Subject: Portable air compressor for home and car

Hello,

We sell car accessories through DIY chains and want a portable mains air compressor. Our customers top up car, van and bicycle tyres, fill balls and mattresses, and blow off dust. We plan on 100,000 a year and need an ex-works cost of about 45 euros, accessories included.

It should reach 7 bar at the tyre and displace at least 160 l/min. It runs from an earthed 230 V, 50 Hz socket (CEE 7/7 plug) and may draw 1,300 W at most. A typical job is one minute of running in every ten. If the user stops filling and leaves the machine on, nothing may burst or need resetting.

It lives in a car boot, lying any way round, so there must be no oil to leak or to reach the air. The closed machine may measure 520 x 420 x 170 mm at most and weigh 8 kg with everything on board. Hose, cord, hand piece and adapters must stow inside.

In use it must stay put on a smooth garage floor. People will drag it by its hose or cord, so allow for a 100 N pull on either. Protection is IP20.

With the hand piece on the valve, the user must be able to read the tyre's pressure and let air out. Opening the air should take 15 to 40 N wherever the finger pulls, so that a knock doesn't start it.

It must fit 8V1 car valves, 5V2 bicycle valves and ball valves. The supply hose must take European 7.2 plugs, and the hand piece needs a G1/4 outlet, because customers own such accessories.

The maker will be an ordinary appliance and power-tool works, with machining, presswork, foundry, plastics, welding, painting, motor winding and assembly, and the usual suppliers of forgings, sintered parts, rubber, springs, bearings and fittings.

Regards,
Purchasing, car accessories

## Design

**Pressure, flow and weight**

Seven bar at the tyre needs some margin, so the relief valve is set to 8 bar, and every pressure part is sized for that. A tank would smooth the flow, but the tyre is already a reservoir. A 6-litre steel tank, 150 mm across, 340 long and 2 thick, weighs about 3 kg, which the 8 kg limit can't spare. The pump therefore feeds the hose directly.

**A fast motor and a slow piston**

A 1.1 kW induction motor could drive the crank directly, but it weighs around 10 kg. A series motor of the same rating weighs 2.5 kg and turns at 14,500/min. Coupled directly to a crank, it would need only 11 cm³ for 160 l/min, say 28 bore by 18 stroke. The dry seal would then average 2 x 0.018 x 14,500/60 = 8.7 m/s, and the valves would have 4 ms for each turn.

A toothed belt from 22 to 90 teeth brings the crank down to 3,544/min. Bore 45 and stroke 32 sweep 50.9 cm³, which makes 180 l/min at a mean 3.8 m/s. The belt is 15 wide with 3 mm pitch, and about seven teeth mesh on the small pulley. The motor slides 1.5 mm each way in its slots to set the tension.

The motor stands parallel to the crankshaft, over the cylinder. On the crank's other side it would take about 40 mm more of the case's length, which the storage room needs.

**A piston that needs no oil**

A piston with a gudgeon pin has a second bearing in the hottest place, and that bearing wants grease. Here piston and rod are one die casting, which rocks by asin(16/102) = 9 degrees. The seal is a cup of PTFE, filled with carbon and graphite, whose rim is a zone of a sphere, so it keeps touching the liner as it tilts. The liner is hard anodised aluminium with a polished bore.

**An overhung crank**

At 8 bar the piston pushes with 0.8 x 1,590 mm² = 1.27 kN. A crank held on both sides would carry this more stiffly, but needs a split rod or a built-up shaft and a second housing. Instead, the large pulley is also the crank web and counterweight, with shaft and pin pressed into it. The rod slips on from the open side.

The load acts 33.5 mm outside the nearer bearing, and the bearings' centres are 33 apart. The nearer 6002 therefore sees 1.27 x 66.5/33 = 2.56 kN, within its static rating of 2.85 kN up to 8 x 2.85/2.56 = 8.9 bar in the cylinder. Five gussets and two skirts on the crankcase carry the moment to the cylinder.

**One valve plate, used twice**

Each steel plate has a port on one side and a window on the other. The second plate is the first turned over, so inlet and outlet share plate, reed and backer. The price is dead space, estimated at a tenth of the swept volume.

Each 0.25 mm reed rolls onto a backer of radius 70. That limits its lift to 14.5²/140 = 1.5 mm at the port and its bending stress to 190,000 x 0.125/70 = 340 MPa. Sleeves on the head screws set the squeeze of the rubber gaskets, so the screws can't crush them.

**Heat, fingers and a smooth floor**

The case is a clamshell in polypropylene, 3 mm thick. Internal walls part cool air from warm. A fan on the crank pin blows along tube, cylinder and head, and a second fan draws air through the motor. Half a metre of copper tube cools the air before the rubber hose. No vent slot is wider than 7.5 mm, and a closed partition keeps fingers in the storage room away from belt and wiring.

The pump floats in four rubber mounts, with a rubber ring round the motor. In use the case lies on its back, on four soft feet that hold it 9 mm off the floor. Upright it stands on four shoes of the grips' soft plastic, moulded into seats in the shells. Hose and cord each pass under a clamp, and a ferrule or collar bears on the clamp's side when someone pulls.

**The gun**

The gauge sits after the trigger valve, so with the trigger released it reads the tyre and not the pump. A button on the gun's side lets air out. Line pressure helps to shut the trigger valve, so it can't push it open. The tyre's pressure can: at 7 bar it pushes with 11 N, which the spring alone must outdo when the hose is empty. The muzzle is threaded G1/4.

Air at 8 bar holds the valve shut with 0.8 x 28.3 = 23 N, and spring and friction add an estimated 12 N. These 35 N act 17.5 mm below the trigger's rivet. A trigger 64 mm long would open at only 11 N near its tip, and would need more than 40 N close under the barrel. The whole trigger, with its curled lip, therefore ends 26 mm below the rivet, where 35 x 17.5/26 = 24 N opens the valve. A tyre at 7 bar takes 0.7 x 16 = 11 N off the stem, which leaves 24 x 17.5/26 = 16 N there. At the top, a lug cast under the barrel keeps the middle of a 16 mm finger 17 mm below the rivet, where the pull is 35 x 17.5/17 = 36 N.

**Processes for 100,000 a year**

Shells, door, fans and grip are injection moulded, with draft and even walls. Crankcase, head, rod and gun body are die cast in A380 and machined at seats, faces, threads and drilled passages. Both crank bearing seats are bored in one set-up.

The cost target settles the pulleys: they are pressed and sintered, because cutting 112 teeth for each machine would cost far more. Their bores are reamed to H6 for the press fits. Plates, reeds, backers and trigger are stamped. Small valve stems are cold headed, and fittings are turned from bar.

Motor, belt, bearings, circlips, switch, gauge, hoses, coupler, chuck, relief valve and rubber mounts are bought. One size of tapping screw, 4.2 x 16, serves all 20 places in the case.

**Order of assembly**

Shaft and pin are pressed into the large pulley. The first bearing goes into the crankcase, then the crank, spacer, second bearing and circlips. Motor and belt follow, and the motor is drawn out to tension the belt. Then come rod, fan, liner, valve stack, head and tube.

The finished pump is lowered onto the front shell's posts. Clamps hold hose and cord, and the rear shell closes the case from the same side. The door snaps in while held square to the case. The gun is built separately.

**Check against the brief**

- 7 bar at the tyre: to be tested; the relief valve leaves 1 bar in hand.
- 160 l/min: met, 180 displaced.
- 1,300 W, earthed 230 V supply: earthing met, with the earth wire on the crankcase. The draw isn't shown: the motor's maker must say whether its 1,100 W is input or output, and it has to be measured at 8 bar.
- One minute in ten: to be tested; temperatures are only estimates.
- Left running with the trigger shut: to be tested. The relief valve must pass the pump's whole flow with less than 8.9 bar in the cylinder, and reseat. The motor's thermal cut-out must reset itself, which isn't specified yet.
- No oil: met, the PTFE cup runs dry.
- Size: met, 470 x 365 x 154 mm over feet and door catch, of 520 x 420 x 170.
- 8 kg: to be weighed. The design mass is 6.4 kg, but the parts add up to about 6.7 before full-length hose and cord.
- Stowing: to be tested with full-length hose and cord.
- Staying put: to be tested, lying down and upright with the pump running. Upright, the case weighs 66 N and would hold only about 0.25 x 66 = 16 N sideways on bare ribs, and might creep. On its soft shoes it holds about 0.6 x 66 = 40 N. That position is for storage.
- 100 N pull: to be tested.
- IP20: met, widest slot 7.5 mm against a 12 mm test finger.
- Reading and releasing pressure: met on car valves. Missed on 5V2 bicycle valves, which shut again after filling, because nothing in the adapter holds them open. Before release the adapter needs a sliding pin, through which the chuck holds them open only while it is clipped on. The pin's length and the air's way past it have to be worked out, and tried on valves with long and short tips.
- 15 to 40 N at the trigger: to be tested with 8 bar in the line. By the sum for the gun it takes 36 N at the top and 24 N at the lower end, or 16 N there with 7 bar in the tyre, which leaves only 1 N in hand. Missed just after filling, while the line is no higher than the tyre: (0.7 x 12.6 + 12) x 17.5/26 = 14 N at 7 bar, and only 10 N at a car tyre's 2.5 bar. A smaller seat with a stronger spring, still to be worked out, would depend less on line pressure.
- Valves, 7.2 plugs and G1/4: met, with 8V1 chuck, 5V2 adapter, ball needle, 7.2 coupler and G1/4 muzzle.
- 45 euros: not costed. The sintered pulleys, shared valve plate, single screw size and series motor serve it.

Three weak spots remain. The belt carries an estimated 275 N against a rating near 300 N, which its maker must confirm. The press fits in the sintered pulleys slip if loose and crack the web if tight, so every piece is gauged. The door's pins are held by only about 0.3 mm a side. More hold means a deeper undercut in their eyes, and how much the mould can strip has to be worked out with the toolmaker. The model still has that shallow hold, and it doesn't yet have the adapter's sliding pin.

design.py (build123d, millimetres) builds the pieces and their assembly, and ends with product, the parts list, where each made piece names the folder of its shop programs. Its other words: bodies: what moves as one, the first standing still; joins: how the copies of a body hold; joints: a tree, each at 0 in the pose drawn; after: joints that move first; holds_by: the pair that keeps a setting, or hand, or load; loose: taken away before the rest moves; stops: copies that meet at the end of a range; loops: pins that close a linkage; couples: gears, screws, belts and cables; followers: pushed along until they touch; springs: their two ends; cables: drawn only; order: each copy with the way it comes from, and how far; show: about six seconds of the product at work; slack: loose by nature, but captive; along: threaded on before the wire is fixed; beside: lies by the product; in_place: wound, tied or threaded where it sits; limbs: a latch, tab or flap that bends as part of its piece; yearly: how many are made in a year; spec: the ratings, loads, sizes and flows of such a product; turn: leaves its place by turning; tolerances: datums, sizes and fits that matter, by piece. Part 1 of 3:

FILE: design.py
"""Portable air compressor: a belt-driven, oil-free pump in a clamshell case, with inflating gun and adapters."""
from functools import cache
from math import atan, cos, degrees, pi, radians, sin, tan

from build123d import *

ADD, CUT, COMMON = Mode.ADD, Mode.SUBTRACT, Mode.INTERSECT
G14, G18, V8, V5 = (13.157, 1.337), (9.728, 0.907), (7.7, 0.794), (5.2, 1.058)  # diameter and pitch: ISO 228 G1/4 and G1/8, tyre valves 8V1 and 5V2


def outline(corners, inset=0):
    """A polygon of corners (x, y) or (x, y, radius), with its sides moved in by inset."""
    if sum(a[0] * b[1] - a[1] * b[0] for a, b in zip(corners, corners[1:] + corners[:1])) < 0:
        corners = corners[::-1]
    points, radii = [], []
    for a, b, c in zip(corners[-1:] + corners, corners, corners[1:] + corners[:1]):
        u, v = [Vector(p[1] - q[1], q[0] - p[0]).normalized() for p, q in ((a, b), (b, c))]
        points.append(Vector(b[:2]) + (u + v) * (inset / (1 + u.dot(v))))
        radii.append(b[2] - (inset if u.cross(v).Z > 0 else -inset) if len(b) == 3 else 0)
    with BuildSketch(mode=Mode.PRIVATE) as s:
        Polygon(*points, align=None)
        for point, radius in zip(points, radii):
            if radius > 0:
                fillet(s.vertices().sort_by_distance(point)[0], radius)
    return s.sketch


def turned(profile):
    """A profile of (radius, z), revolved about z."""
    with BuildPart(mode=Mode.PRIVATE) as p:
        with BuildSketch(Plane.XZ):
            add(outline(profile))
        revolve(axis=Axis.Z)
    return p.part


def post(d, z0, z1, draft=0):
    """A round post, d across at z0, that narrows toward z1."""
    return turned([(0, z0), (d / 2, z0), (d / 2 - abs(z1 - z0) * tan(radians(draft)), z1), (0, z1)])


def prism(corners, z0, z1, draft=0, inset=0):
    """An outline at z0, drawn out to z1 with draft."""
    with BuildPart(mode=Mode.PRIVATE) as p:
        with BuildSketch(Plane.XY.offset(z0)):
            add(outline(corners, inset))
        extrude(amount=z1 - z0)
    if not draft:
        return p.part
    sides = [f for f in p.faces() if abs(f.normal_at().Z) < 0.5]
    return p.part.solid().draft(sides, Plane((0, 0, z0), z_dir=(0, 0, z1 - z0)), draft)


def rect(x0, y0, x1, y1, *radius):
    return [(x, y, *radius) for x, y in ((x0, y0), (x1, y0), (x1, y1), (x0, y1))]


def hexagon(flats, z0, z1):
    return prism([(flats / 3 ** 0.5 * cos(k * pi / 3), flats / 3 ** 0.5 * sin(k * pi / 3)) for k in range(6)], z0, z1)


def drilled(d, depth, point=118, thread=None):
    """A hole that goes down from z = 0; its thread is drawn at the major diameter."""
    top = [(thread[0] / 2, 0), (thread[0] / 2, -thread[2]), (d / 2, -thread[2])] if thread else [(d / 2, 0)]
    return turned([(0, 0), *top, (d / 2, -depth), (0, -depth - d / 2 * tan(radians(90 - point / 2)))])


def creases(part, angle):
    """The edges above z = 0 at which two faces meet at more than this angle."""
    sides = {}
    for face in part.faces():
        for edge in face.edges():
            sides.setdefault(edge, []).append(face.normal_at(edge @ 0.5))
    return [e for e, n in sides.items() if len(n) == 2 and n[0].get_angle(n[1]) > angle and (e @ 0.5).Z > 0.01]


def frame(origin, z_dir, x_dir=(0, 1, 0)):
    return Plane(origin=origin, x_dir=x_dir, z_dir=z_dir).location


# ---- Case: x along it, y up, z from the seam outward ----
LENGTH, HALF, WALL, SLANT = 469, 70, 3, 15
CORNER_LEFT, CORNER_RIGHT, CHIN, CHIN_SLOPE = 43, 22, 32, 25
SKIDS = (75, 425)  # soft shoes that it stands on when upright
SIDE = [(-9, 0.4), (480, 0.4), (480, 268), (429, 338, 50), (340, 345), (340, 380), (-9, 380)]
DECK = [(-40, -40), (520, -40), (520, 359), (236, 290), (-40, 290)]
CROWN = [(-200, -5), (400, -5), (400, 10), (199, 64), (136, HALF), (-200, HALF)]  # across the slant
SHOULDER_AT, SHOULDER_SLOPE = (55, 257), 30
SHOULDER = [(-500, -5), (0.5, -5), (-3, 46, 60), (-34, 82), (-500, 82)]
POST = [(83, 250), (152, 250), (152, 283), (141, 303, 30), (159, 357), (140, 357)]
POST_FACE = [(150, -5), (320, -5), (320, 9), (200, 77), (150, 77)]
HANDLE_HALF, HANDLE_TOP, PAD_RISE, PAD_SINK = 18, 364, 1, 0.5
HANDLE = [(-1, 134), (434, 134), (434, 335, 14), (352, HANDLE_TOP, 300), (91, HANDLE_TOP, 16), (42, 333, 300), (-1, 299, 14)]
HANDLE_HOLE = [(28, 200), (310, 200), (310, 330, 16), (98, 330, 14), (28, 280, 18)]
SIDE_PAD = ([(-20, 326), (40, 270), (103, 310), (103, 380), (-20, 380)], [((25 - 1.6 * k, 293.5 + 2.8 * k), (87, 337.8 + 3.9 * k)) for k in range(4)])  # its zone, its grooves
TOP_PAD = ([(164, 322), (288, 322), (420, 361), (420, 380), (170, 380)], [((177, 344.5 + 3.3 * k), (294 + 3 * k, 344.5 + 3.3 * k)) for k in range(4)])
LOUVRE_TOP, LOUVRE_PITCH, LOUVRES, SLOT, GROOVE = 127, 13.3, 9, 6.4, 1.6
LOUVRE_BLIND = [(9, 150), (31, 60), (31, 10), (160, 10), (150, 70), (75, 175), (48, 170), (114, 74), (80, 65), (18, 153)]
LOUVRE_RAMP = [(-12, 0.3), (-3, -1.4), (0.3, -1.4), (1.5, 0.3)]  # the bars run down into a gutter along their ends
GUTTER_BACK = [(-9, -2.7), (-4, -4.2), (2, -4.2), (4, -2.7)]  # keeps the wall whole behind it
LABEL = [(82, 149, 7), (139, 59, 7), (233, 83, 7), (173, 174, 7)]
SWITCH = Pos(225, 226, 59) * Rot(0, 0, SLANT)  # on the floor of its recess
SWITCH_TAGS = [(-5.5, -6), (5.5, -6), (-5.5, 6), (5.5, 6)]  # a 22 x 30 double-pole rocker
HINGE = Pos(327, 63, HALF - 5) * Rot(0, 0, 18)
DOOR = [(-17, 8.5, 8), (122.5, 8.5, 8), (167, 145.5, 10), (-36, 145.5, 10)]
DOOR_OPEN, DOOR_PIN, LUGS, CATCH, CATCH_RIM, CATCH_HOOK, CATCH_BEND = 111, 4, (2, 104), 64, 153.2, 1.3, 12
PIN_FLATS, THROAT = 3.4, 3.3  # the pins' flats pass the throats of their eyes while the door stands square to the case
CATCH_DIP = [(CATCH - 12, 140), (CATCH + 12, 140), (CATCH + 12, 165, 11), (CATCH - 12, 165, 11)]  # room for a finger
CATCH_LOOP, CATCH_GAP = [(143.6, 3.5), (143.9, -15, 3.8), (151.7, -15, 3.8), (152, 3.5)], [(145.6, 6), (145.9, -13, 1.8), (149.7, -13, 1.8), (150, 6)]
CATCH_TAB = [(150.1, 2), (151.9, 2), (152.1, 7.5, 1), (160, 7.5), (160, 9.5, 1), (150.3, 9.5, 2.5)]  # stands proud, for a fingertip
DOOR_TABS = [(-26.5, 77, 188), (144.7, 77, -18)]
PARTITION = [(280, -5), (280, 90), (240, 175), (257, 204), (296, 217), (296, 312)]  # shuts the storage room off from the mains and the drive
BODY_SCREWS, BOSS_TOP = [(22, 170), (62, 21), (296, 20), (440, 20), (425, 292)], 32
HANDLE_SCREWS = [(14, 280), (112, 347), (350, 331)]
FEET, FOOT_D, FOOT_SEAT = [(62, 200), (120, 32), (425, 48), (430, 255)], 20, 63
PILOT, BOSS = 3.3, 8.4  # for ST4.2 thread-forming screws
PUMP_X, PUMP_Z, EAR_FACE = 197, 66, 48
EARS = [(-106, 56), (-85, -38), (46, 56), (54, 8)]  # from the crank
MOUNT_DEPTH, MOUNT_SEAT, MOUNT_NECK = 46.3, 7.2, 12.5  # each ear lies in a rubber mount, between its post's ribs and a washer
LINE_DEPTH, LINE_D, CLAMP_PITCH = 46, 8, 26  # tube, hose and cord lie this far in front of the seam
HOSE_D, PINCHED = 13, 11.6  # the hose and the neck of the cord's guard, free and in their clamps
GUARD_D, GUARD_LONG = 16, 56
CLAMPS = [(224, 150), (274, 252)]  # hose, cord
CASE = Plane.XZ.location
LIP, LIP_INSET = 2.5, 1.7
# Between these heights the rear shell's partition reaches forward, and closes round both guards
SPLIT = [(-20, -LIP), (126, -LIP), (132, LINE_DEPTH), (270, LINE_DEPTH), (276, -LIP), (400, -LIP), (400, 80), (-20, 80)]
# Air guides. The pump's fan draws from the bottom slots and blows under the lid, along tube, liner and head. The motor's fan draws
# that air, and fresh air from the louvres, through the stator, and throws it out of the top vents
PLENUM, LID, STATOR_WALL, FAN_WALL, DUCT_LEFT, DUCT_RIGHT = 33, 103, 166, 220.5, 86, 188.5
GUIDES = [[(149, -5), (133, PLENUM), (280, PLENUM)], [(100, LID), (274, LID)], [(-5, 335), (61, FAN_WALL), (DUCT_RIGHT, FAN_WALL)],
          [(DUCT_LEFT, FAN_WALL), (DUCT_LEFT, STATOR_WALL), (DUCT_RIGHT, STATOR_WALL), (DUCT_RIGHT, 370)]]
PUMP_EYE, MOTOR_EYE, CRADLE, LEAD_HOLE = 56, 50, 86, (DUCT_RIGHT, 201, -LIP)
FRONT_TRAY, REAR_TRAY = [(90, -9), (263, -9), (261, 51), (90, 51)], [(90, -9), (256, -9), (198, 49), (90, 49)]  # the lid's room for the crankcase
ROOT_RELIEF = [(20, 240), (27, 233), (36, 241.5), (29.5, 243.5), (24.6, 249)]  # evens the wall at the small grip's root


def across(corners, inset, angle=0, at=(0, 0)):
    """A section (up, outward), drawn out along the case at an angle."""
    return Pos(at) * Rot(0, 0, angle) * Plane.YZ.location * prism(corners, -600, 600, inset=inset)


@cache
def body(inset):
    """The half body, or what lies `inset` under its skin."""
    lean, knee = HALF * tan(radians(2)), -CHIN - inset * tan(radians(CHIN_SLOPE / 2))
    plan = [(-lean, -HALF), (LENGTH + lean, -HALF), (LENGTH - lean, HALF, CORNER_RIGHT), (lean, HALF, CORNER_LEFT)]
    with BuildPart(mode=Mode.PRIVATE) as p:
        with Locations(Plane.XZ):
            add([prism(plan, knee, -400, 0, inset), prism(plan, knee, 1, CHIN_SLOPE, inset)])
        add(prism(SIDE, 0, HALF + 5, 2, inset), mode=COMMON)
        add(prism(DECK, 0, HALF + 5, 7, inset), mode=COMMON)
        add(across(CROWN, inset, SLANT), mode=COMMON)
        add(across(SHOULDER, inset, SHOULDER_SLOPE, SHOULDER_AT), mode=COMMON)
    return p.part


@cache
def pillar(inset):
    """The post between the two grips."""
    with BuildPart(mode=Mode.PRIVATE) as p:
        add(prism(POST, 0, HALF, 4, inset))
        for section in (CROWN, POST_FACE):
            add(across(section, inset, SLANT), mode=COMMON)
    return p.part


@cache
def handle(inset):
    with BuildPart(mode=Mode.PRIVATE) as p:
        add(prism(HANDLE, 0, HANDLE_HALF - inset, 3, inset))
        add(prism(HANDLE_HOLE, 0, HANDLE_HALF + 2, -3, -inset), mode=CUT)
        fillet(p.faces().sort_by(Axis.Z)[-1].outer_wire().edges(), 8 - inset)
        fillet(p.faces().filter_by(Axis.Z).sort_by(Axis.Z)[-1].inner_wires()[0].edges(), 11 - inset)
    return p.part


def slot(a, b, width, z0, draft=0.7, z1=HALF + 2):
    """A cutter from a to b, `width` wide at the face and narrower toward the seam."""
    way = Vector(b) - Vector(a)
    return Pos(a) * Rot(0, 0, way.get_signed_angle(Vector(1, 0))) * prism(rect(0, -width / 2, way.length, width / 2), z1, z0, draft)


def on_slant(x, v):
    return x, v / cos(radians(SLANT)) + x * tan(radians(SLANT))


def louvre_end(row):
    return on_slant(70 + 8.1 * row, LOUVRE_TOP - LOUVRE_PITCH * row)


def gutter(section):
    """A section (across, outward), drawn along the ends of eight louvres."""
    run = Vector(louvre_end(7)) - Vector(louvre_end(0))
    return frame((*louvre_end(0), HALF), run, Vector(0, 0, 1).cross(run)) * prism(section, -3, run.length + 3)


@cache
def hull(inset):
    with BuildPart(mode=Mode.PRIVATE) as p:
        add([body(inset), pillar(inset), handle(inset)])
    return p.part


def seam(inset, depth):
    """The hull's section at the seam, drawn out by depth."""
    return Solid.extrude(hull(inset).faces().sort_by(Axis.Z)[0], (0, 0, depth))


def soft_pad(zone, grooves):
    """A soft skin, moulded over the handle."""
    floor = HANDLE_HALF + PAD_RISE - 0.6
    with BuildPart(mode=Mode.PRIVATE) as p:
        add(handle(-PAD_RISE) & prism(zone, 0, HALF, 2))
        add([handle(PAD_SINK)] + [slot(a, b, 1.4, floor, 0, floor + 1) for a, b in grooves], mode=CUT)
    return p.part


def make_front_top_pad():
    return soft_pad(*TOP_PAD)


def make_front_side_pad():
    return soft_pad(*SIDE_PAD)


def make_rear_top_pad():
    return soft_pad(*TOP_PAD).mirror(Plane.XY)


def make_rear_side_pad():
    return soft_pad(*SIDE_PAD).mirror(Plane.XY)


def shoe_seat():
    """A seat under the case, which opens toward the face so that the mould can leave it."""
    return prism(rect(-5, -3, 5, 2.6), 60, 5, 0.5)


def shoe_beds():
    """Keep the wall whole above the seats."""
    return [prism(rect(x - 8, -5, x + 8, 5.8), HALF, 4, 0.5) for x in SKIDS]


def make_shoe():
    """Moulded into its seat; level underneath."""
    with BuildPart() as p:
        add(shoe_seat())
        add(prism(rect(-9, 0, 9, 9), 5, 50), mode=COMMON)
    return p.part


@cache
def half_case():
    """What both shells share outside: body, handle, seats of the pads, louvres and vents."""
    with BuildPart(mode=Mode.PRIVATE) as p:
        add(body(0))
        fillet(creases(p.part, 35), 5)
        add(handle(0))
        roots = [e for e in p.edges(Select.NEW) if (e @ 0.5).Z > 0.01 and (e @ 0.5).Y > 223]
        fillet(roots, 6)
        add(pillar(0).fillet(3, [e for e in creases(pillar(0), 60) if 252 < (e @ 0.5).Y < 355]))
        add([soft_pad(*pad) for pad in (SIDE_PAD, TOP_PAD)], mode=CUT)
        rows = [LOUVRE_TOP - LOUVRE_PITCH * k for k in range(LOUVRES)]
        louvres = [slot(on_slant(-15, v), louvre_end(k), SLOT, 9) for k, v in enumerate(rows)]
        add(Part(louvres) - (body(GROOVE) & prism(LOUVRE_BLIND, 0, HALF)), mode=CUT)
        add(gutter(LOUVRE_RAMP), mode=CUT)
        ribs = [slot(on_slant(LENGTH - 20, v - 2), on_slant(LENGTH + 9, v - 2), SLOT, 9) for v in rows[:8]]
        ribs += [slot((182 + 13 * k, 278), (182 + 13 * k, 300), SLOT, 9) for k in range(4)]
        add(Part(ribs) - body(GROOVE), mode=CUT)
        add([slot((157 + LOUVRE_PITCH * k, -5), (143 + LOUVRE_PITCH * k, 29), SLOT, 12) for k in range(9)], mode=CUT)
        add([slot((110 + 11.2 * k, 252.5 + 1.5 * k), (106 + 11.2 * k, 282), 6, 42) for k in range(6)], mode=CUT)
        add([Pos(SHOULDER_AT) * Rot(0, 0, SHOULDER_SLOPE) * slot((u, -7), (u, 6), 7.5, 14) for u in (0, 19, 38)], mode=CUT)
        add([Pos(x, 0) * shoe_seat() for x in SKIDS], mode=CUT)
        add(prism(LABEL, HALF - 0.6, HALF + 1), mode=CUT)
    return p.part


def boss(top):
    return post(BOSS, top, HALF, -0.5) - post(PILOT, top, HALF)


def wall(path, root, edge):
    """A drafted wall along a path, from the face down to its edge."""
    normals = [Vector(a[1] - b[1], b[0] - a[0]).normalized() for a, b in zip(path, path[1:])]
    mitres = [(u + v) * (root / 2 / (1 + u.dot(v))) for u, v in zip(normals[:1] + normals, normals + normals[-1:])]
    left, right = ([(x + side * m.X, y + side * m.Y) for (x, y), m in zip(path, mitres)] for side in (1, -1))
    return prism(left + right[::-1], HALF, edge, 0.5)


def passages(side):
    return [Pos(x, y, side * LINE_DEPTH) * Rot(0, 90, 0) * post(GUARD_D - 0.6, 0, 40) for x, y in CLAMPS]


def front_partition():
    return (wall(PARTITION, 3.4, -LIP - 1) & across(SPLIT, 0)) - passages(1)


def rear_partition():
    return wall(PARTITION, 3.4, -LINE_DEPTH) - across(SPLIT, -0.3).mirror(Plane.XY) - passages(-1)


def air_guides(edge, tray):
    motor_x = PUMP_X - CENTRES
    with BuildPart(mode=Mode.PRIVATE) as p:
        add([wall(path, 2.8, edge) for path in GUIDES])
        for x, y, d in ((PUMP_X, PLENUM, PUMP_EYE), (motor_x, STATOR_WALL, CRADLE), (motor_x, FAN_WALL, MOTOR_EYE)):
            with BuildSketch(Plane.XZ.offset(-y)):
                add(upright_slot(x, -9, 0, d))
            extrude(amount=5, both=True, mode=CUT)
        add([Plane.XZ.offset(-LID).location * prism(tray, -5, 5), Pos(LEAD_HOLE) * Rot(0, 90, 0) * post(8, -5, 5)], mode=CUT)
    return p.part


@cache
def front_outside():
    """The front shell before it is hollowed."""
    stop = 5 * (1 - cos(radians(DOOR_OPEN))) / sin(radians(DOOR_OPEN))  # where the open door's lugs meet the face
    with BuildPart(mode=Mode.PRIVATE) as p:
        add([half_case(), seam(LIP_INSET, -LIP)])
        with Locations(SWITCH):
            add([prism(rect(-16.5, -20.5, 16.5, 20.5), 0, 14, -29), prism(rect(-11.1, -15.1, 11.1, 15.1), -4, 1)], mode=CUT)
        with Locations(HINGE):
            add([prism(DOOR, 0, 6, -1), prism(DOOR, -6, 1, 0, 3)], mode=CUT)
            add(prism(CATCH_DIP, 0, 6, -1), mode=CUT)
            add(prism(rect(CATCH - 11, 135, CATCH + 11, CATCH_RIM), -6, 1), mode=CUT)
            add([Pos(u, v) * Rot(0, 0, a) * prism(rect(-6, -8, 0, 8), -6, 1) for u, v, a in DOOR_TABS], mode=CUT)
            for u in LUGS:
                add([prism(rect(u - 2.4, -stop, u + 2.4, 14), -7, 6), prism(rect(u - 7, -THROAT / 2, u + 7, THROAT / 2), 0, 6)], mode=CUT)
                add(Pos(u, 0) * Rot(0, 90, 0) * post(DOOR_PIN + 0.2, -7, 7), mode=CUT)
    return p.part


@cache
def front_room():
    """The inside of the front shell, round its bosses, frames, partition and air guides."""
    with BuildPart(mode=Mode.PRIVATE) as p:
        add([hull(WALL), seam(WALL, -LIP), prism(ROOT_RELIEF, -LIP, 13, 1)])
        add([front_partition(), air_guides(-LIP, FRONT_TRAY), gutter(GUTTER_BACK), *shoe_beds()], mode=CUT)
        add([Pos(at) * boss(BOSS_TOP) for at in BODY_SCREWS] + [Pos(at) * boss(0) for at in HANDLE_SCREWS], mode=CUT)
        add([Pos(PUMP_X + x, PUMP_Z + y) * boss(MOUNT_DEPTH - MOUNT_SEAT) for x, y in EARS], mode=CUT)
        add([Pos(PUMP_X + x, PUMP_Z + y) * Rot(0, 0, SLANT + 90 * k) * slot((3, 0), (9.5, 0), 2.4, MOUNT_DEPTH + MOUNT_SEAT) for x, y in EARS for k in range(4)], mode=CUT)
        for x, y in CLAMPS:
            add([Pos(x, y + side * CLAMP_PITCH / 2) * boss(LINE_DEPTH) for side in (-1, 1)], mode=CUT)
            add(slot((x, y - 11), (x, y + 11), 2.8, LINE_DEPTH + PINCHED / 2), mode=CUT)
        add(SWITCH * prism(rect(-18, -22, 18, 22), -2.5, 11, -29), mode=CUT)
        with Locations(HINGE):
            add([prism(DOOR, -2.5, 4, -1, -2.5), prism(CATCH_DIP, -2.5, 4, -1, -2.5)], mode=CUT)
            add([prism(rect(u - 6.4, -10, u + 6.4, 9), -5, 4, -1) for u in LUGS], mode=CUT)
    return p.part


def make_front_shell():
    with BuildPart() as p:
        add(front_outside())
        add(front_room(), mode=CUT)
    return p.part


def wells():
    """Where each case screw's well stands in the rear shell, and the level of its floor's far side"""
    return [(at, -BOSS_TOP) for at in BODY_SCREWS] + [(at, 0) for at in HANDLE_SCREWS]


def well_bores():
    return [Pos(at) * (post(9, z + WALL, HALF + 1, -0.6) + post(4.6, z, z + WALL)) for at, z in wells()]


@cache
def rear_outside():
    with BuildPart(mode=Mode.PRIVATE) as p:
        add([half_case(), rear_partition() & prism(rect(0, 0, LENGTH, HANDLE_TOP), -HALF, 1)] + [Pos(at) * post(13, -BOSS_TOP, 0, -0.6) for at in BODY_SCREWS])
        add(well_bores(), mode=CUT)
        add([Pos(at) * (post(FOOT_D + 0.4, FOOT_SEAT, HALF + 1, -1) + post(PILOT, 50, FOOT_SEAT)) for at in FEET], mode=CUT)
    return p.part


@cache
def rear_room():
    with BuildPart(mode=Mode.PRIVATE) as p:
        add([hull(WALL), seam(LIP_INSET - 0.2, LIP + 0.3), prism(ROOT_RELIEF, 0, 13, 1)])
        add([rear_partition(), air_guides(LIP + 0.3, REAR_TRAY), gutter(GUTTER_BACK), *shoe_beds()], mode=CUT)
        add([Pos(at) * post(13, z, HALF, -0.6) for at, z in wells()], mode=CUT)
        add([Pos(at) * (post(FOOT_D + 5, FOOT_SEAT - 2.5, HALF, -1) + post(BOSS, 50.5, FOOT_SEAT, -0.5)) for at in FEET], mode=CUT)
    return p.part


def make_rear_shell():
    with BuildPart() as p:
        add(rear_outside())
        add(rear_room(), mode=CUT)
        mirror(about=Plane.XY, mode=Mode.REPLACE)
    return p.part

def make_door():
    """About its hinge: the outer face at z = 5."""
    edge = [(-16.7, 10.2, 8), (122.5, 10.2, 8), (166.3, 145, 9.5), (-35.4, 145, 9.5)]
    with BuildPart() as p:
        add(prism(edge, 5, 0.2, 1))
        add(prism(edge, 0, 2.5, 1, 2), mode=CUT)
        for u in LUGS:
            add(Pos(u, 0) * Plane.YZ.location * prism([(-5, 5, 4.9), (-5, -5, 4.9), (3, -5, 3), (17, 2.5), (17, 5)], -2, 2))
            add(Pos(u, 0) * (Rot(0, 90, 0) * post(DOOR_PIN, -6, 6) & prism(rect(-7, -3, 7, 3), -PIN_FLATS / 2, PIN_FLATS / 2)))
        add([Pos(u, v) * Rot(0, 0, a) * prism(rect(-2.3, -7, -0.8, 7), -2.5, 1) for u, v, a in DOOR_TABS])
        with Locations(Pos(CATCH, 0) * Plane.YZ.location):
            add(prism(CATCH_LOOP, -10, 10) - prism(CATCH_GAP, -10, 10))
            add(prism(CATCH_TAB, -6, 6))
            add([prism([(151, -3), (151, -9.5), (151.7, -9.5), (CATCH_RIM + CATCH_HOOK, -3.6), (CATCH_RIM + CATCH_HOOK, -3)], side * 6.5, side * 10) for side in (-1, 1)])
    return p.part


def make_foot():
    """A thin-walled cup of 45 Shore A, soft enough to keep the pump's shaking from the floor."""
    return turned([(2.2, 0), (FOOT_D / 2, 0), (FOOT_D / 2 - 0.3, 16, 1), (7.6, 16), (7.3, 4, 1), (2.2, 4)])


def make_mount():
    """Drawn free: its washer bottoms on the post, and squeezes it by a tenth."""
    half = [(BOSS / 2, 8), (7.5, 8), (9, 1.5), (MOUNT_NECK / 2 + 0.2, 1.5)]
    return turned(half + [(r, -z) for r, z in half[::-1]])


def make_clamp():
    """A bridge over the hose or the cord's guard, which lies along x; the ferrule or the collar bears on its side."""
    with BuildPart() as p:
        add(prism(rect(-5, -18, 5, 18, 3), 0, 3.5, 1))
        add(Rot(0, 90, 0) * post(PINCHED + 5, -4.5, 4.5) & prism(rect(-9, -9, 9, 9), 0, 9))
        add(Rot(0, 90, 0) * post(PINCHED, -6, 6), mode=CUT)
        with GridLocations(0, CLAMP_PITCH, 1, 2):
            Hole(2.3)
    return p.part

def make_guard(bore):
    """Its collar lies between clamp and partition; it leads the hose or the cord through the partition, whose two halves squeeze it."""
    r = GUARD_D / 2
    return turned([(bore / 2, 5), (r + 1, 5), (r + 1, 20.4), (r, 20.4), (r, 36), (bore / 2 + 1, GUARD_LONG), (bore / 2, GUARD_LONG)])


def make_cord_guard():
    """Moulded on the cord; the clamp lies in its neck, and takes both pull and push."""
    return make_guard(LINE_D) + post(GUARD_D + 2, -8, -5) + post(HOSE_D, -5, 5) - post(LINE_D, -8, 5)


# Rocker switch, about the floor of its recess
def make_switch():
    with BuildPart() as p:
        add([prism(rect(-11, -15, 11, 15), -20, 0), prism(rect(-13, -17, 13, 17, 1), 0, 2.5)])
        add([prism(rect(-5, s * 15, 5, s * 15.6), -5, -2.5) for s in (-1, 1)])
        add([prism(rect(x - 3.15, y - 0.4, x + 3.15, y + 0.4), -29, -20) for x, y in SWITCH_TAGS])
        add(prism(rect(-9.2, -13.5, 9.2, 13.5), -7, 3), mode=CUT)
        add(Rot(0, 90, 0) * post(3.1, -10, 10), mode=CUT)
    return p.part


def make_rocker():
    with BuildPart() as p:
        add(Plane.YZ.location * prism([(-11.5, -1), (11.5, -4), (11.5, 4), (0, 5.5, 20), (-10.5, 9.5)], -9, 9))
        add(Rot(0, 90, 0) * post(3, -9.9, 9.9))
    return p.part


def make_switch_cover():
    with BuildPart() as p:
        add(prism(rect(-13, -17, 13, 17, 2), 2.5, 12.5, 7))
        add(prism(rect(-12.2, -16.2, 12.2, 16.2, 1.5), 2.5, 11.7, 7), mode=CUT)
    return p.part


def make_mains_plug():
    """CEE 7/7: pins of 4.8, 19 apart; its earth contacts are left off"""
    with BuildPart() as p:
        add(turned([(0, 0), (18.3, 0), (18.3, -18), (15, -22), (9, -40), (5.5, -42), (5, -50), (0, -50)]))
        with GridLocations(19, 0, 2, 1):
            add(turned([(0, 0), (2.4, 0), (2.4, 19, 2), (0, 19)]))
    return p.part


# ---- Pump: the crank's axis is z, the cylinder's is -x
BORE, THROW, ROD, DECK_FACE = 45, 16, 102, 122  # 51 cm3 a turn
BELT_PITCH, SMALL_TEETH, LARGE_TEETH, CENTRES = 3, 22, 90, 61.75  # 3MGT-309 belt, with 7 teeth in mesh
PULLEY_Z, PULLEY_H, FLANGE, SMALL_FLANGE, LARGE_FLANGE, BELT_WIDE = 7, 19, 1.5, 24, 89, 15
FLOOR, PAD, MOTOR_SCREWS, TAKE_UP = 27, 32, [(-CENTRES, -21), (-CENTRES, 21)], 1.5  # the motor slides this far each way in its slots, to tension the belt
BEARINGS, BEARING_TOP, HUB_TOP, SHAFT_TOP = (29, 62), 71, 75, 75  # two 6002
# Gussets (angle, reach, top) and two skirts keep the hub square to the cylinder; the low gusset leaves a mount's screw free
GUSSETS, SKIRT_END = [(-135, 65, 62), (-90, 45, 62), (-25, 61, 50), (90, 42, 62), (135, 62, 62)], -22
ROD_LIP, ROD_MOUTH = -5.5, 7.5  # the rod's 6001 lies between a lip and a circlip
# Circlip grooves (diameter, from, to): DIN 471 15 x 1 on the crankshaft, DIN 472 32 x 1.2 in the hub, DIN 472 28 x 1.2 in the big end
CLIP_GROOVE, HUB_GROOVE, ROD_GROOVE = (14.3, BEARING_TOP + 0.1, BEARING_TOP + 1.2), (33.7, BEARING_TOP + 0.1, BEARING_TOP + 1.4), (29.4, 4.1, 5.4)
SHAFT, PIN, CRANK_BORE, ROD_BORE = 15.01, 12.01, 31.98, 27.98  # m5 and N7 seats of 6002 and 6001
PIN_SHANK, PIN_SHOULDER = 10.01, 4
SHAFT_TIGHT, TIGHT = 0.03, 0.025  # the crankshaft (h5), and the pin (h5) and motor shaft (h6), are at most this tight in the sintered pulleys (H6)
PIN_END, PIN_FLAT, MOTOR_D, MOTOR_FLAT, MOTOR_TOP, STATOR = -13, 4.5, 8, 3, 158, 74
LINER_OD, LINER_RIM, LINER_LIP, LINER_LONG = 48, 52, 2, 42
HEAD_SIDE, HEAD_PITCH, HEAD_FLANGE, HEAD_TOP, CHAMBER = 64, 52, 6, 23, 22
HEAD_SCREWS = [(x * HEAD_PITCH / 2, y * HEAD_PITCH / 2) for x in (-1, 1) for y in (-1, 1)]
INTAKE, OUTLET, RELIEF, EARTH = (-12, 0), (11, -10), (11, 10), (34, -30)
PLATE, REED, REED_X, PORT, PORT_Y = 2.8, 0.25, 11, 10, 8
ROOT_Y, REED_NECK, REED_SCREWS = -9, 6, [(-3, -12), (3, -12)]
BACKER, BACKER_FLAT, BACKER_R, BACKER_ARC = 1, -6.5, 70, 15  # the reed rolls onto its backer, and lifts 1.5 at the port
GASKET, MID_GASKET, SQUEEZED, HEAD_SLEEVE = 1, 2, 0.85, 8  # the sleeves on the head screws set the squeeze
INNER_PLATE = GASKET * SQUEEZED
OUTER_PLATE = INNER_PLATE + PLATE + MID_GASKET * SQUEEZED
HEAD_FACE = OUTER_PLATE + PLATE + GASKET * SQUEEZED
STOCK, WEB = 0.5, 6 - DECK_FACE  # on cast faces that are machined; the wall that carries the cylinder
LINER_CORE, HEAD_TAP = (LINER_OD - 1, STOCK, -13, 2), (4.2, 15, 140, (5, 0.8, 13.5))
ALONG_ROD = frame((-ROD, 0, 0), (-1, 0, 0))
CYLINDER = frame((-DECK_FACE, 0, 0), (-1, 0, 0), (0, -1, 0))


def ear(z):
    """The mounting ears thin out with their draft."""
    return 3.9 - abs(z - FLOOR) * tan(radians(0.6))


def gusset(reach, top):
    """A drafted rib that slopes from the hub down to the rim."""
    return prism(rect(17, -2.1, reach, 2.1), FLOOR, top, 1.2) & Plane.XZ.location * prism([(17, FLOOR), (reach, FLOOR), (reach, 42), (17, top)], -3, 3)


def crankcase_casting():
    plan = [(WEB, -EAR_FACE), (58, -EAR_FACE), (58, -12, 10), (0, 46, 20), (WEB, 46)]
    front = [(WEB, -33), (-97, -33), (-96, -45), (-74, -45), (-72, -30), (SKIRT_END, FLOOR), (40, FLOOR), (43, 1), (65, 1), (66, FLOOR), (58, 44), (57, 63), (35, 63), (32, 44), (-92, 44), (-95, 63), (WEB, 63)]
    skirt = [(WEB, -33), (-97, -33), (SKIRT_END, FLOOR), (WEB, FLOOR)]
    fork = [(-MOUNT_NECK / 2, -MOUNT_NECK / 2, 6), (MOUNT_NECK / 2, -MOUNT_NECK / 2, 6), (MOUNT_NECK / 2 + 0.4, 9), (-MOUNT_NECK / 2 - 0.4, 9)]
    with BuildPart(mode=Mode.PRIVATE) as p:
        add(prism(plan, FLOOR, 44, 1.5))
        add(prism(plan, FLOOR + 3.5, 45, -2, 4.2), mode=CUT)
        add(Plane.XZ.location * prism(front, 0, EAR_FACE) & Plane.YZ.location * prism([(-60, -60), *[(ear(z) - EAR_FACE, z) for z in (-60, FLOOR, 70)], (-60, 70)], -130, 70))
        add(Plane.XZ.location * prism(skirt, -50, 50) & prism(rect(-130, 41, 0, 46), FLOOR, -34, 1))
        add(Plane.YZ.location * prism([(-46, -33), (44.9, -33), (45.9, FLOOR), (45, 44), (-46, 44)], WEB, WEB + 9) & Plane.XZ.location * prism(
            [(WEB, -33), (WEB + 3.5, -33), (WEB + 5.2, FLOOR), (WEB + 3.5, 44), (WEB, 44)], -50, 50))
        add([post(40, FLOOR, HUB_TOP, 1.2), Pos(-CENTRES, 0) * post(56, FLOOR, PAD + STOCK, 3), Pos(EARTH) * post(10, FLOOR, 35, 3)])
        add([Rot(0, 0, angle) * gusset(reach, top) for angle, reach, top in GUSSETS])
        with Locations(CYLINDER):
            add([post(58, -6, STOCK, 2)] + [Pos(at) * post(12, -6, STOCK, 2) for at in HEAD_SCREWS])
            add([Pos(x, y) * turned([(0, -6), (4.8, -6), (4.5, -17), (0, -19)]) for x, y in HEAD_SCREWS if y > 0])
            add([post(*LINER_CORE)] + [Pos(at) * post(3.6, STOCK, -6, 2) for at in HEAD_SCREWS], mode=CUT)
        add([post(CRANK_BORE - 0.8, HUB_TOP, BEARINGS[0] + STOCK, 1.3), post(27.5, PAD, FLOOR, 3)], mode=CUT)
        add(Pos(-CENTRES, 0) * post(31, PAD + STOCK, FLOOR, 2), mode=CUT)
        add([Pos(at) * prism(rect(-TAKE_UP - 2.75, -2.75, TAKE_UP + 2.75, 2.75, 2.7), FLOOR, PAD + 1, -2) for at in MOTOR_SCREWS], mode=CUT)
        add([Plane.XZ.location * Pos(x, z) * Rot(0, 0, 180 * (z < FLOOR)) * prism(fork, 43.5, EAR_FACE) for x, z in EARS], mode=CUT)
    return p.part


def make_crankcase():
    """A circlip keeps the bearings in when the aluminium is hot, and lets them be changed."""
    with BuildPart() as p:
        add(crankcase_casting())
        add([post(CRANK_BORE, BEARINGS[0], HUB_TOP), post(*HUB_GROOVE), Pos(EARTH) * post(4, FLOOR, 36)], mode=CUT)
        add(Pos(-CENTRES, 0) * post(57, PAD, PAD + 1), mode=CUT)
        with Locations(CYLINDER):
            add([post(90, 0, 1), post(LINER_OD, -13, 0), post(LINER_RIM + 0.2, -LINER_LIP, 0)] + [Pos(at) * drilled(*HEAD_TAP) for at in HEAD_SCREWS], mode=CUT)
    return p.part


def tip_radius(teeth):
    return teeth * BELT_PITCH / 2 / pi - 0.38


def toothed(teeth):
    """A pulley for a 3 mm GT belt: round-bottomed grooves, 1.17 deep, whose flanks open out over rounded tips."""
    with BuildSketch(mode=Mode.PRIVATE) as s:
        Circle(tip_radius(teeth))
        with PolarLocations(tip_radius(teeth), teeth):
            add(outline([(-1.17, -0.68, 0.85), (0.5, -1.12), (0.5, 1.12), (-1.17, 0.68, 0.85)]), mode=CUT)
        fillet(s.vertices().filter_by(lambda v: Vector(v).length > tip_radius(teeth) - 0.01), 0.25)
    return s.sketch


def d_hole(d, flat):
    with BuildSketch(mode=Mode.PRIVATE) as s:
        Circle(d / 2)
        add(outline(rect(flat, -d, d, d)), mode=CUT)
    return s.sketch


def pulley_pocket():
    """Lightens the pin's side of the crank pulley; what stays is the counterweight, for the turning masses and a quarter of the piston."""
    with BuildSketch(mode=Mode.PRIVATE) as s:
        Circle(37.5)
        add(outline([(0, 0), (-40, 30), (-40, -30)]), mode=CUT)
        with Locations((THROW / 2, 0)):
            SlotCenterToCenter(THROW, 25, mode=CUT)
        fillet(s.vertices().filter_by(lambda v: v.X < 0), 3)
    return s.sketch


def make_crank_pulley():
    with BuildPart() as p:
        extrude(toothed(LARGE_TEETH), PULLEY_H - FLANGE)
        add([post(LARGE_FLANGE, PULLEY_H - FLANGE, PULLEY_H), post(20, PULLEY_H, BEARINGS[0] - PULLEY_Z), Pos(THROW, 0) * post(16.5, PIN_SHOULDER - PULLEY_Z, 0)])
        extrude(pulley_pocket(), PULLEY_H - 4, mode=CUT)
        add([post(SHAFT - SHAFT_TIGHT, -5, 25), Pos(THROW, 0) * post(PIN_SHANK - TIGHT, -5, 25)], mode=CUT)
    return p.part


def make_small_pulley():
    with BuildPart() as p:
        extrude(toothed(SMALL_TEETH), PULLEY_H)
        add(post(SMALL_FLANGE, 0, FLANGE))
        add(post(MOTOR_D - TIGHT, 0, PULLEY_H), mode=CUT)
    return p.part


def make_belt():
    """Its back, which lies on the tips of the pulleys' teeth"""
    small, large = tip_radius(SMALL_TEETH), tip_radius(LARGE_TEETH)
    s = (large - small) / CENTRES
    c = (1 - s * s) ** 0.5
    with BuildPart() as p:
        with BuildSketch():
            for grow, mode in ((1.3, ADD), (0, CUT)):
                a, b = large + grow, small + grow
                with BuildLine():
                    ThreePointArc((-a * s, a * c), (a, 0), (-a * s, -a * c))
                    ThreePointArc((-CENTRES - b * s, b * c), (-CENTRES - b, 0), (-CENTRES - b * s, -b * c))
                    for side in (-1, 1):
                        Line((-a * s, side * a * c), (-CENTRES - b * s, side * b * c))
                make_face(mode=mode)
        extrude(amount=BELT_WIDE)
    return p.part


def make_crankshaft():
    r, (d, z0, z1) = SHAFT / 2, CLIP_GROOVE
    return turned([(0, PULLEY_Z), (r - 0.5, PULLEY_Z), (r, PULLEY_Z + 1), (r, z0), (d / 2, z0), (d / 2, z1), (r, z1), (r, SHAFT_TOP - 1), (r - 0.5, SHAFT_TOP), (0, SHAFT_TOP)])


PIN_RELIEF = (9.6, PIN_SHOULDER, PIN_SHOULDER + 1.1)


def make_crank_pin():
    """Its shank is stepped down, to leave a sound web between it and the crankshaft; it is pressed home to the shoulder."""
    r, s, top = PIN / 2, PIN_SHANK / 2, PULLEY_Z + PULLEY_H
    with BuildPart() as p:
        add(turned([(2.5, PIN_END), (r - 0.5, PIN_END), (r, PIN_END + 1), (r, PIN_SHOULDER), (s, PIN_SHOULDER), (s, top - 1), (s - 0.5, top), (0, top), (0, 3.3), (2.1, 2), (2.1, -1), (2.5, -1)]))
        add(ring_cut(*PIN_RELIEF), mode=CUT)
        add(prism(rect(PIN_FLAT, -7, 7, 7), PIN_END, -4.5), mode=CUT)
    return p.part


def make_spacer():
    return turned(rect(8, BEARINGS[0] + 9, 10, BEARINGS[1]))


def rod_casting():
    """About its big end; the cup's middle lies at x = -ROD."""
    with BuildPart(mode=Mode.PRIVATE) as p:
        add([turned([(0, 0), (18, 0), (18, 1.5), (17.8, 4), (0, 4)]), prism([(-10, -8), (-10, 8), (7 - ROD, 6), (7 - ROD, -6)], 0, 3.5, 3)])
        add(prism([(-21, -4.3, 2), (-21, 4.3, 2), (22 - ROD, 3, 2), (22 - ROD, -3, 2)], 4, 1.5, 5), mode=CUT)
        mirror(about=Plane.XY)
        add([post(35.6, -4, ROD_LIP, 2), post(35.6, 4, ROD_MOUTH, 2)])
        add([post(ROD_BORE - 0.6, ROD_MOUTH, -4, 2), post(25.5, ROD_LIP, -4)], mode=CUT)
        with Locations(ALONG_ROD):
            add(turned([(0, -20), (3.6, -20), (4.4, -15), (5, -9), (21, -6.5), (21.2, -3.5), (15, -3.5), (14.9, -2.5), (0, -2.5)]))
            add(post(3.8, -2.5, -14, 1.5), mode=CUT)
    return p.part


def make_rod():
    """Its lip faces the crank pulley, and its circlip the fan."""
    with BuildPart() as p:
        add(rod_casting())
        add([post(ROD_BORE, -4, ROD_MOUTH), post(*ROD_GROOVE)], mode=CUT)
        add(ALONG_ROD * turned([(0, -2), (2.5, -2), (2.5, -14), (2.1, -14), (2.1, -16.5), (0, -17.7)]), mode=CUT)
    return p.part


CUP_R = BORE / 2 + 0.15  # the lip presses on the liner
CUP_EDGE, CUP_WEB = (CUP_R ** 2 - 3.5 ** 2) ** 0.5, -2.25  # the retainer's bead bites 0.25 into the web
RETAINER_BACK, BEAD_R = CUP_WEB + 0.1, 18


def make_cup():
    """A zone of a sphere, so that it seals while the piston rocks."""
    with BuildPart() as p:
        with BuildSketch(Plane.XZ):
            with BuildLine():
                Polyline((CUP_EDGE, 3.5), (21.4, 3.5), (21.4, CUP_WEB), (15.1, CUP_WEB), (15.1, -3.5), (CUP_EDGE, -3.5))
                ThreePointArc((CUP_EDGE, -3.5), (CUP_R, 0), (CUP_EDGE, 3.5))
            make_face()
        revolve(axis=Axis.Z)
    return p.part


def make_retainer():
    """It seats on the rod's spigot, so that the screw stays tight when the cup creeps; only a narrow bead grips the cup."""
    bead = [(BEAD_R - 0.5, RETAINER_BACK), (BEAD_R - 0.25, -2.5), (BEAD_R + 0.25, -2.5), (BEAD_R + 0.5, RETAINER_BACK)]
    return turned([(2.7, -2.5), (14.7, -2.5), (14.9, RETAINER_BACK), *bead, (21, RETAINER_BACK), (21, -1.3), (20.7, 3.5, 1), (5.7, 3.5), (5.6, 3.3), (2.8, 0.5)])


def make_liner():
    r, o = BORE / 2, LINER_OD / 2 - 0.03
    return turned([(r, -LINER_LONG + 1.5), (r + 0.5, -LINER_LONG), (o - 0.3, -LINER_LONG), (o, -LINER_LONG + 0.5), (o, -LINER_LIP), (LINER_RIM / 2, -LINER_LIP), (LINER_RIM / 2, 0), (r, 0)])


def flat(thick, openings, narrow=False):
    """A plate or gasket, square or a narrow ring with ears, with holes for the four sleeves."""
    with BuildPart(mode=Mode.PRIVATE) as p:
        with BuildSketch():
            if narrow:
                Circle(29)
                for angle in (45, 135):
                    SlotCenterToCenter(HEAD_PITCH * 2 ** 0.5, 14, angle)
            else:
                RectangleRounded(HEAD_SIDE + 6, HEAD_SIDE + 6, 9)
            with Locations(HEAD_SCREWS):
                Circle(HEAD_SLEEVE / 2 + 0.15, mode=CUT)
            add(openings, mode=CUT)
        extrude(amount=thick)
    return p.part


def upright_slot(x, y0, y1, width):
    with BuildSketch(mode=Mode.PRIVATE) as s:
        SlotCenterPoint((x, (y0 + y1) / 2), (x, y1), width)
    return s.sketch


def disc(d, at=(0, 0)):
    return Pos(at) * Face(Wire.make_circle(d / 2))


def chambers(radius=CHAMBER):
    with BuildSketch(mode=Mode.PRIVATE) as s:
        Circle(radius)
        Rectangle(5, 2 * radius, mode=CUT)
        fillet(s.vertices().filter_by(lambda v: abs(v.X) < 3), 2)
    return s.sketch


VALVE_WINDOW = (-REED_X, -8.5, 8.5, 16)  # takes the other plate's reed, backer and screws


def make_valve_plate():
    return flat(PLATE, [disc(PORT, (REED_X, PORT_Y)), *[disc(2.5, (REED_X + x, y)) for x, y in REED_SCREWS], upright_slot(*VALVE_WINDOW)])


def make_cylinder_gasket():
    return flat(GASKET, [disc(BORE + 0.5)], narrow=True)


def make_middle_gasket():
    """Narrow, so that it bulges by less than 1 toward the reeds."""
    return flat(MID_GASKET, chambers(CHAMBER + 1).faces(), narrow=True)


def make_head_gasket():
    return flat(GASKET, chambers().faces(), narrow=True)


def make_head_sleeve():
    return turned(rect(2.7, 0, HEAD_SLEEVE / 2, HEAD_FACE))


def reed_outline(end):
    """The root, with its two screw holes, and the neck as far as end."""
    half = [(6, ROOT_Y - 6, 3), (6, ROOT_Y, 0.9), (REED_NECK / 2, ROOT_Y, 2), (REED_NECK / 2, end)]
    with BuildSketch(mode=Mode.PRIVATE) as s:
        add(outline(half + [(-x, *rest) for x, *rest in half[::-1]]))
        add([disc(2.65, at) for at in REED_SCREWS], mode=CUT)
    return s.sketch


def make_reed():
    with BuildPart() as p:
        with BuildSketch():
            add([reed_outline(PORT_Y), disc(PORT + 3, (0, PORT_Y))])
            fillet([v for v in vertices() if 0 < v.Y < PORT_Y - 1], 4)
        extrude(amount=REED)
    return p.part


def make_backer():
    """Clamps the reed's root, and curves away from it."""
    with BuildPart() as p:
        extrude(reed_outline(BACKER_FLAT), BACKER)
        revolve(p.faces().sort_by(Axis.Y)[-1], Axis((0, BACKER_FLAT, BACKER_R), (1, 0, 0)), BACKER_ARC)
    return p.part


PORTS = [(INTAKE, G14, 19), (OUTLET, G18, 15), (RELIEF, G18, 15)]


def head_casting():
    with BuildPart(mode=Mode.PRIVATE) as p:
        add([prism(rect(*[s * HEAD_SIDE / 2 for s in (-1, -1, 1, 1)], 6), -STOCK, HEAD_FLANGE, 2), post(2 * CHAMBER + 8, 0, 15, 2)])
        add([prism(rect(-31, y - 1.5, 31, y + 1.5), HEAD_FLANGE, HEAD_TOP - 2, 2) for y in (-18, -9, 0, 9, 18)])
        add([Pos(at) * post(d + 1, 12, HEAD_TOP, 2) for at, _, d in PORTS])
        extrude(chambers().moved(Pos(0, 0, -STOCK)), 12, taper=3, mode=CUT)
        add([Pos(at) * post(d - pitch - 0.6, HEAD_TOP, 11, 2) for at, (d, pitch), _ in PORTS], mode=CUT)
        add([Pos(at) * post(5.5, -STOCK, HEAD_FLANGE, -2) for at in HEAD_SCREWS], mode=CUT)
    return p.part


def make_head():
    with BuildPart() as p:
        add(head_casting())
        add([post(100, -1, 0)] + [Pos(at) * post(d, 11, HEAD_TOP) for at, (d, _), _ in PORTS], mode=CUT)
    return p.part


FAN_BACK = -ROD_MOUTH - 1.5  # clear of the big end


def make_pump_fan():
    """24 blades on a back plate, which sits on the crank pin; the hub is off centre by the throw."""
    with BuildPart() as p:
        add([post(80, FAN_BACK - 2, FAN_BACK), Pos(THROW, 0) * post(17, FAN_BACK, -4.1, 1), Pos(THROW, 0) * post(17, FAN_BACK - 2, PIN_END - 2.5, 1)])
        with PolarLocations(33, 24):
            add(Rot(0, 0, 30) * prism(rect(-5, -0.9, 6.5, 0.9), FAN_BACK - 2, -29, 0.5))
        extrude(d_hole(PIN + 0.1, PIN_FLAT + 0.05).moved(Pos(THROW, 0, PIN_END)), 8.4, mode=CUT)
        add([Pos(THROW, 0) * post(PIN + 0.1, -4.7, 0), Pos(THROW, 0) * post(5.5, -20, 0)], mode=CUT)
    return p.part


def make_motor_fan():
    with BuildPart() as p:
        add([post(70, 10, 12), post(13, 10, 0, 1)])
        with PolarLocations(24, 15):
            add(prism(rect(-10.5, -0.8, 10.5, 0.8), 10, 0, 1))
        extrude(d_hole(MOTOR_D + 0.1, MOTOR_FLAT + 0.05), 12, taper=0.5, mode=CUT)  # leads the shaft in, and is 0.1 tight at its far end
    return p.part


def make_motor():
    """End shields, stator with its two air windows, winding heads, brush holders and two tags, about its own axis."""
    with BuildPart() as p:
        add(turned([(5.1, FLOOR + 1), (13, FLOOR + 1), (13, PAD), (27, PAD), (27, 42), (31, 46), (31, 60), (STATOR / 2, 60), (STATOR / 2, 108),
                    (31, 108), (31, 122), (20, 126), (20, 146), (13, 148), (13, MOTOR_TOP - 3), (5.1, MOTOR_TOP - 3)]))
        add([prism(rect(-6, s * 18, 6, s * 35), 130, 142) for s in (-1, 1)] + [prism(rect(19, y - 3, 30, y + 3), 135, 135.8) for y in (-5, 5)])
        add([prism(rect(s * 22, -14, s * 32, 14, 4), 47, 127) for s in (-1, 1)], mode=CUT)
        add([Pos(0, y) * post(5, PAD, PAD + 12) for _, y in MOTOR_SCREWS], mode=CUT)
    return p.part


def make_motor_shaft():
    r, z1, top = MOTOR_D / 2, PULLEY_Z + PULLEY_H, MOTOR_TOP + 12
    with BuildPart() as p:
        add(turned([(0, PULLEY_Z), (r - 0.5, PULLEY_Z), (r, PULLEY_Z + 1), (r, z1), (5, z1), (5, MOTOR_TOP), (r, MOTOR_TOP), (r, top), (3, top), (3, top + 0.75), (r, top + 0.75), (r - 0.5, top + 2.5), (0, top + 2.5)]))
        add(prism(rect(MOTOR_FLAT, -5, 5, 5), MOTOR_TOP, top + 3), mode=CUT)
    return p.part

def make_motor_ring():
    """Cradles the stator between both shells; cooling air passes between its ribs."""
    r = CRADLE / 2
    with BuildPart() as p:
        add(turned([(r - 3, -7), (r + 0.3, -7), (r + 0.3, 1.5), (r + 2.5, 1.5), (r + 2.5, 4.5), (r - 3, 4.5)]))
        with PolarLocations(0, 8, 22.5):
            add(prism(rect(STATOR / 2 - 0.4, -2, r - 2, 2, 1), -7, 4.5))
    return p.part


def make_filter():
    """Its mouth lies just behind the louvres, upstream of the relief valve."""
    return turned([(4, -9), (G14[0] / 2, -9), (G14[0] / 2, 0), (9, 0), (9, 14), (14, 15), (14, 24), (15, 24), (15, 32, 2), (4, 32)])


def make_relief_valve():
    with BuildPart() as p:
        add([post(G18[0], -7, 0), hexagon(12, 0, 7), post(11, 7, 20), post(4, 20, 24)])
        add(post(4, -7, 8), mode=CUT)
    return p.part


ELBOW_RISE, ELBOW_SOCKET = 8, 12


def make_elbow():
    """G1/8 to an 8 mm compression joint, which opens toward +y."""
    with BuildPart() as p:
        add([post(G18[0], -7, 0), prism(rect(-6, -6, 6, 6), 0, 14)])
        with Locations(frame((0, 0, ELBOW_RISE), (0, 1, 0), (1, 0, 0))):
            add([post(11, 6, 14), hexagon(14, 12, 23)])
            add([post(6, 0, 23), post(LINE_D, ELBOW_SOCKET, 23)], mode=CUT)
        add(post(6, -7, ELBOW_RISE + 3), mode=CUT)
    return p.part


TUBE_START = Vector(-DECK_FACE - HEAD_FACE - HEAD_TOP - ELBOW_RISE, -OUTLET[0] - ELBOW_SOCKET, OUTLET[1])
TUBE_BEND, TUBE_Y, LOOP_END, RISER_X = 16, -57, -23, -135  # the loop rings above the crank's 59 Hz
NIPPLE_SOCKET, FERRULE_LONG = 11, 24
TUBE_END = Vector(CLAMPS[0][0] - PUMP_X - 5 - FERRULE_LONG - NIPPLE_SOCKET, -LINE_DEPTH, CLAMPS[0][1] - PUMP_Z)
BARBS = [(LINE_D / 2 + out, z + on) for z in (3, 9, 15) for out, on in ((0, 0), (0.6, 0), (0, 5))]


def make_delivery_tube():
    """A cooling loop in the draught of the pump's fan, from the elbow to the hose."""
    low, high = TUBE_START.Z, TUBE_START.Z + 2 * TUBE_BEND
    with BuildPart() as p:
        with BuildLine():
            FilletPolyline(TUBE_START, (TUBE_START.X, TUBE_Y, low), (LOOP_END, TUBE_Y, low), radius=TUBE_BEND)
            TangentArc((LOOP_END, TUBE_Y, low), (LOOP_END, TUBE_Y, high), tangent=(1, 0, 0))
            FilletPolyline((LOOP_END, TUBE_Y, high), (RISER_X, TUBE_Y, high), (RISER_X, TUBE_END.Y, TUBE_END.Z), TUBE_END, radius=TUBE_BEND)
        with BuildSketch(Plane(TUBE_START, z_dir=(0, -1, 0))):
            Circle(LINE_D / 2)
            Circle(LINE_D / 2 - 1, mode=CUT)
        sweep()
    return p.part

def make_hose_nipple():
    """An 8 mm compression joint with a barbed tail."""
    with BuildPart() as p:
        add([hexagon(14, -22, -NIPPLE_SOCKET), post(11, -NIPPLE_SOCKET, -6), hexagon(12, -6, 0), *solid_of([(LINE_D / 2, 0), *BARBS])])
        add([post(5.5, -22, 20), post(LINE_D, -22, -NIPPLE_SOCKET)], mode=CUT)
    return p.part


def make_ferrule():
    """With the end of the hose that it crimps on the barbs"""
    return turned([(LINE_D / 2, 0), *BARBS, (LINE_D / 2, FERRULE_LONG), (7.5, FERRULE_LONG), (7.5, 0)])


def make_earth_tag():
    with BuildPart() as p:
        add([post(8, 0, 0.8), prism(rect(-12, -2, 0, 2), 0, 0.8)])
        Hole(2.15)
    return p.part


# ---- Gun: x from the muzzle backward, y up, z toward the bleed button ----
BARREL_HALF, GRIP_HALF, GRIP_TOP, STRAP = 7.5, 10.5, -15, 0.9
PIVOT, BLEED_AT, VALVE_Y, VALVE_FACE, VALVE_DEEP, CROSS_X = (49, -7.5), (68, -1), -25, 59, 37, 68.5
MUZZLE = frame((0, 0, 0), (-1, 0, 0), (0, 1, 0))
VALVE = frame((VALVE_FACE, VALVE_Y, 0), (-1, 0, 0), (0, 1, 0))
BLEED = Pos(*BLEED_AT, 9)
GAUGE_LEAN, GRIP_LEAN, GAUGE_REACH = 32, 26, 47
GAUGE_PORT = Pos(30, 0) * Rot(0, 0, GAUGE_LEAN) * Pos(0, 20) * Rot(-90, 0, 0)
GAUGE = Pos(30, 0) * Rot(0, 0, GAUGE_LEAN) * Pos(0, 20 + GAUGE_REACH)
GRIP = Pos(127, -102) * Rot(0, 0, GRIP_LEAN)  # y runs up the grip from the plug's seat
INLET = GRIP * Rot(90, 0, 0)
TUBE_SEAT = 69
TUBE_PORT, AIR_TUBE = INLET * Pos(0, 0, -TUBE_SEAT), (10, 2, -TUBE_SEAT - 6.5, 9)
CROSS = Pos(CROSS_X, 9.5) * Rot(-90, 0, 0)
TRIGGER_LEAN, TRIGGER_T, TRIGGER_WEB, TRIGGER_SWING = 12, 1.5, -8.5, 9
TRIGGER_PLAY = 3  # free swing before it meets the stem, so that the valve always shuts
TRIGGER_IN = BARREL_HALF + 0.3
GUARD_BACK = -13.5
GUN_POCKETS = [rect(53.2, -11.3, 57.5, -6, 1), rect(61.4, -15.5, 65, -7, 1), rect(72, -15.5, 75.4, -7, 1), rect(73.8, 3.6, 77.6, 7.4, 1), rect(30.3, 6.1, 34.5, 9.7, 1.5)]  # keep the walls even
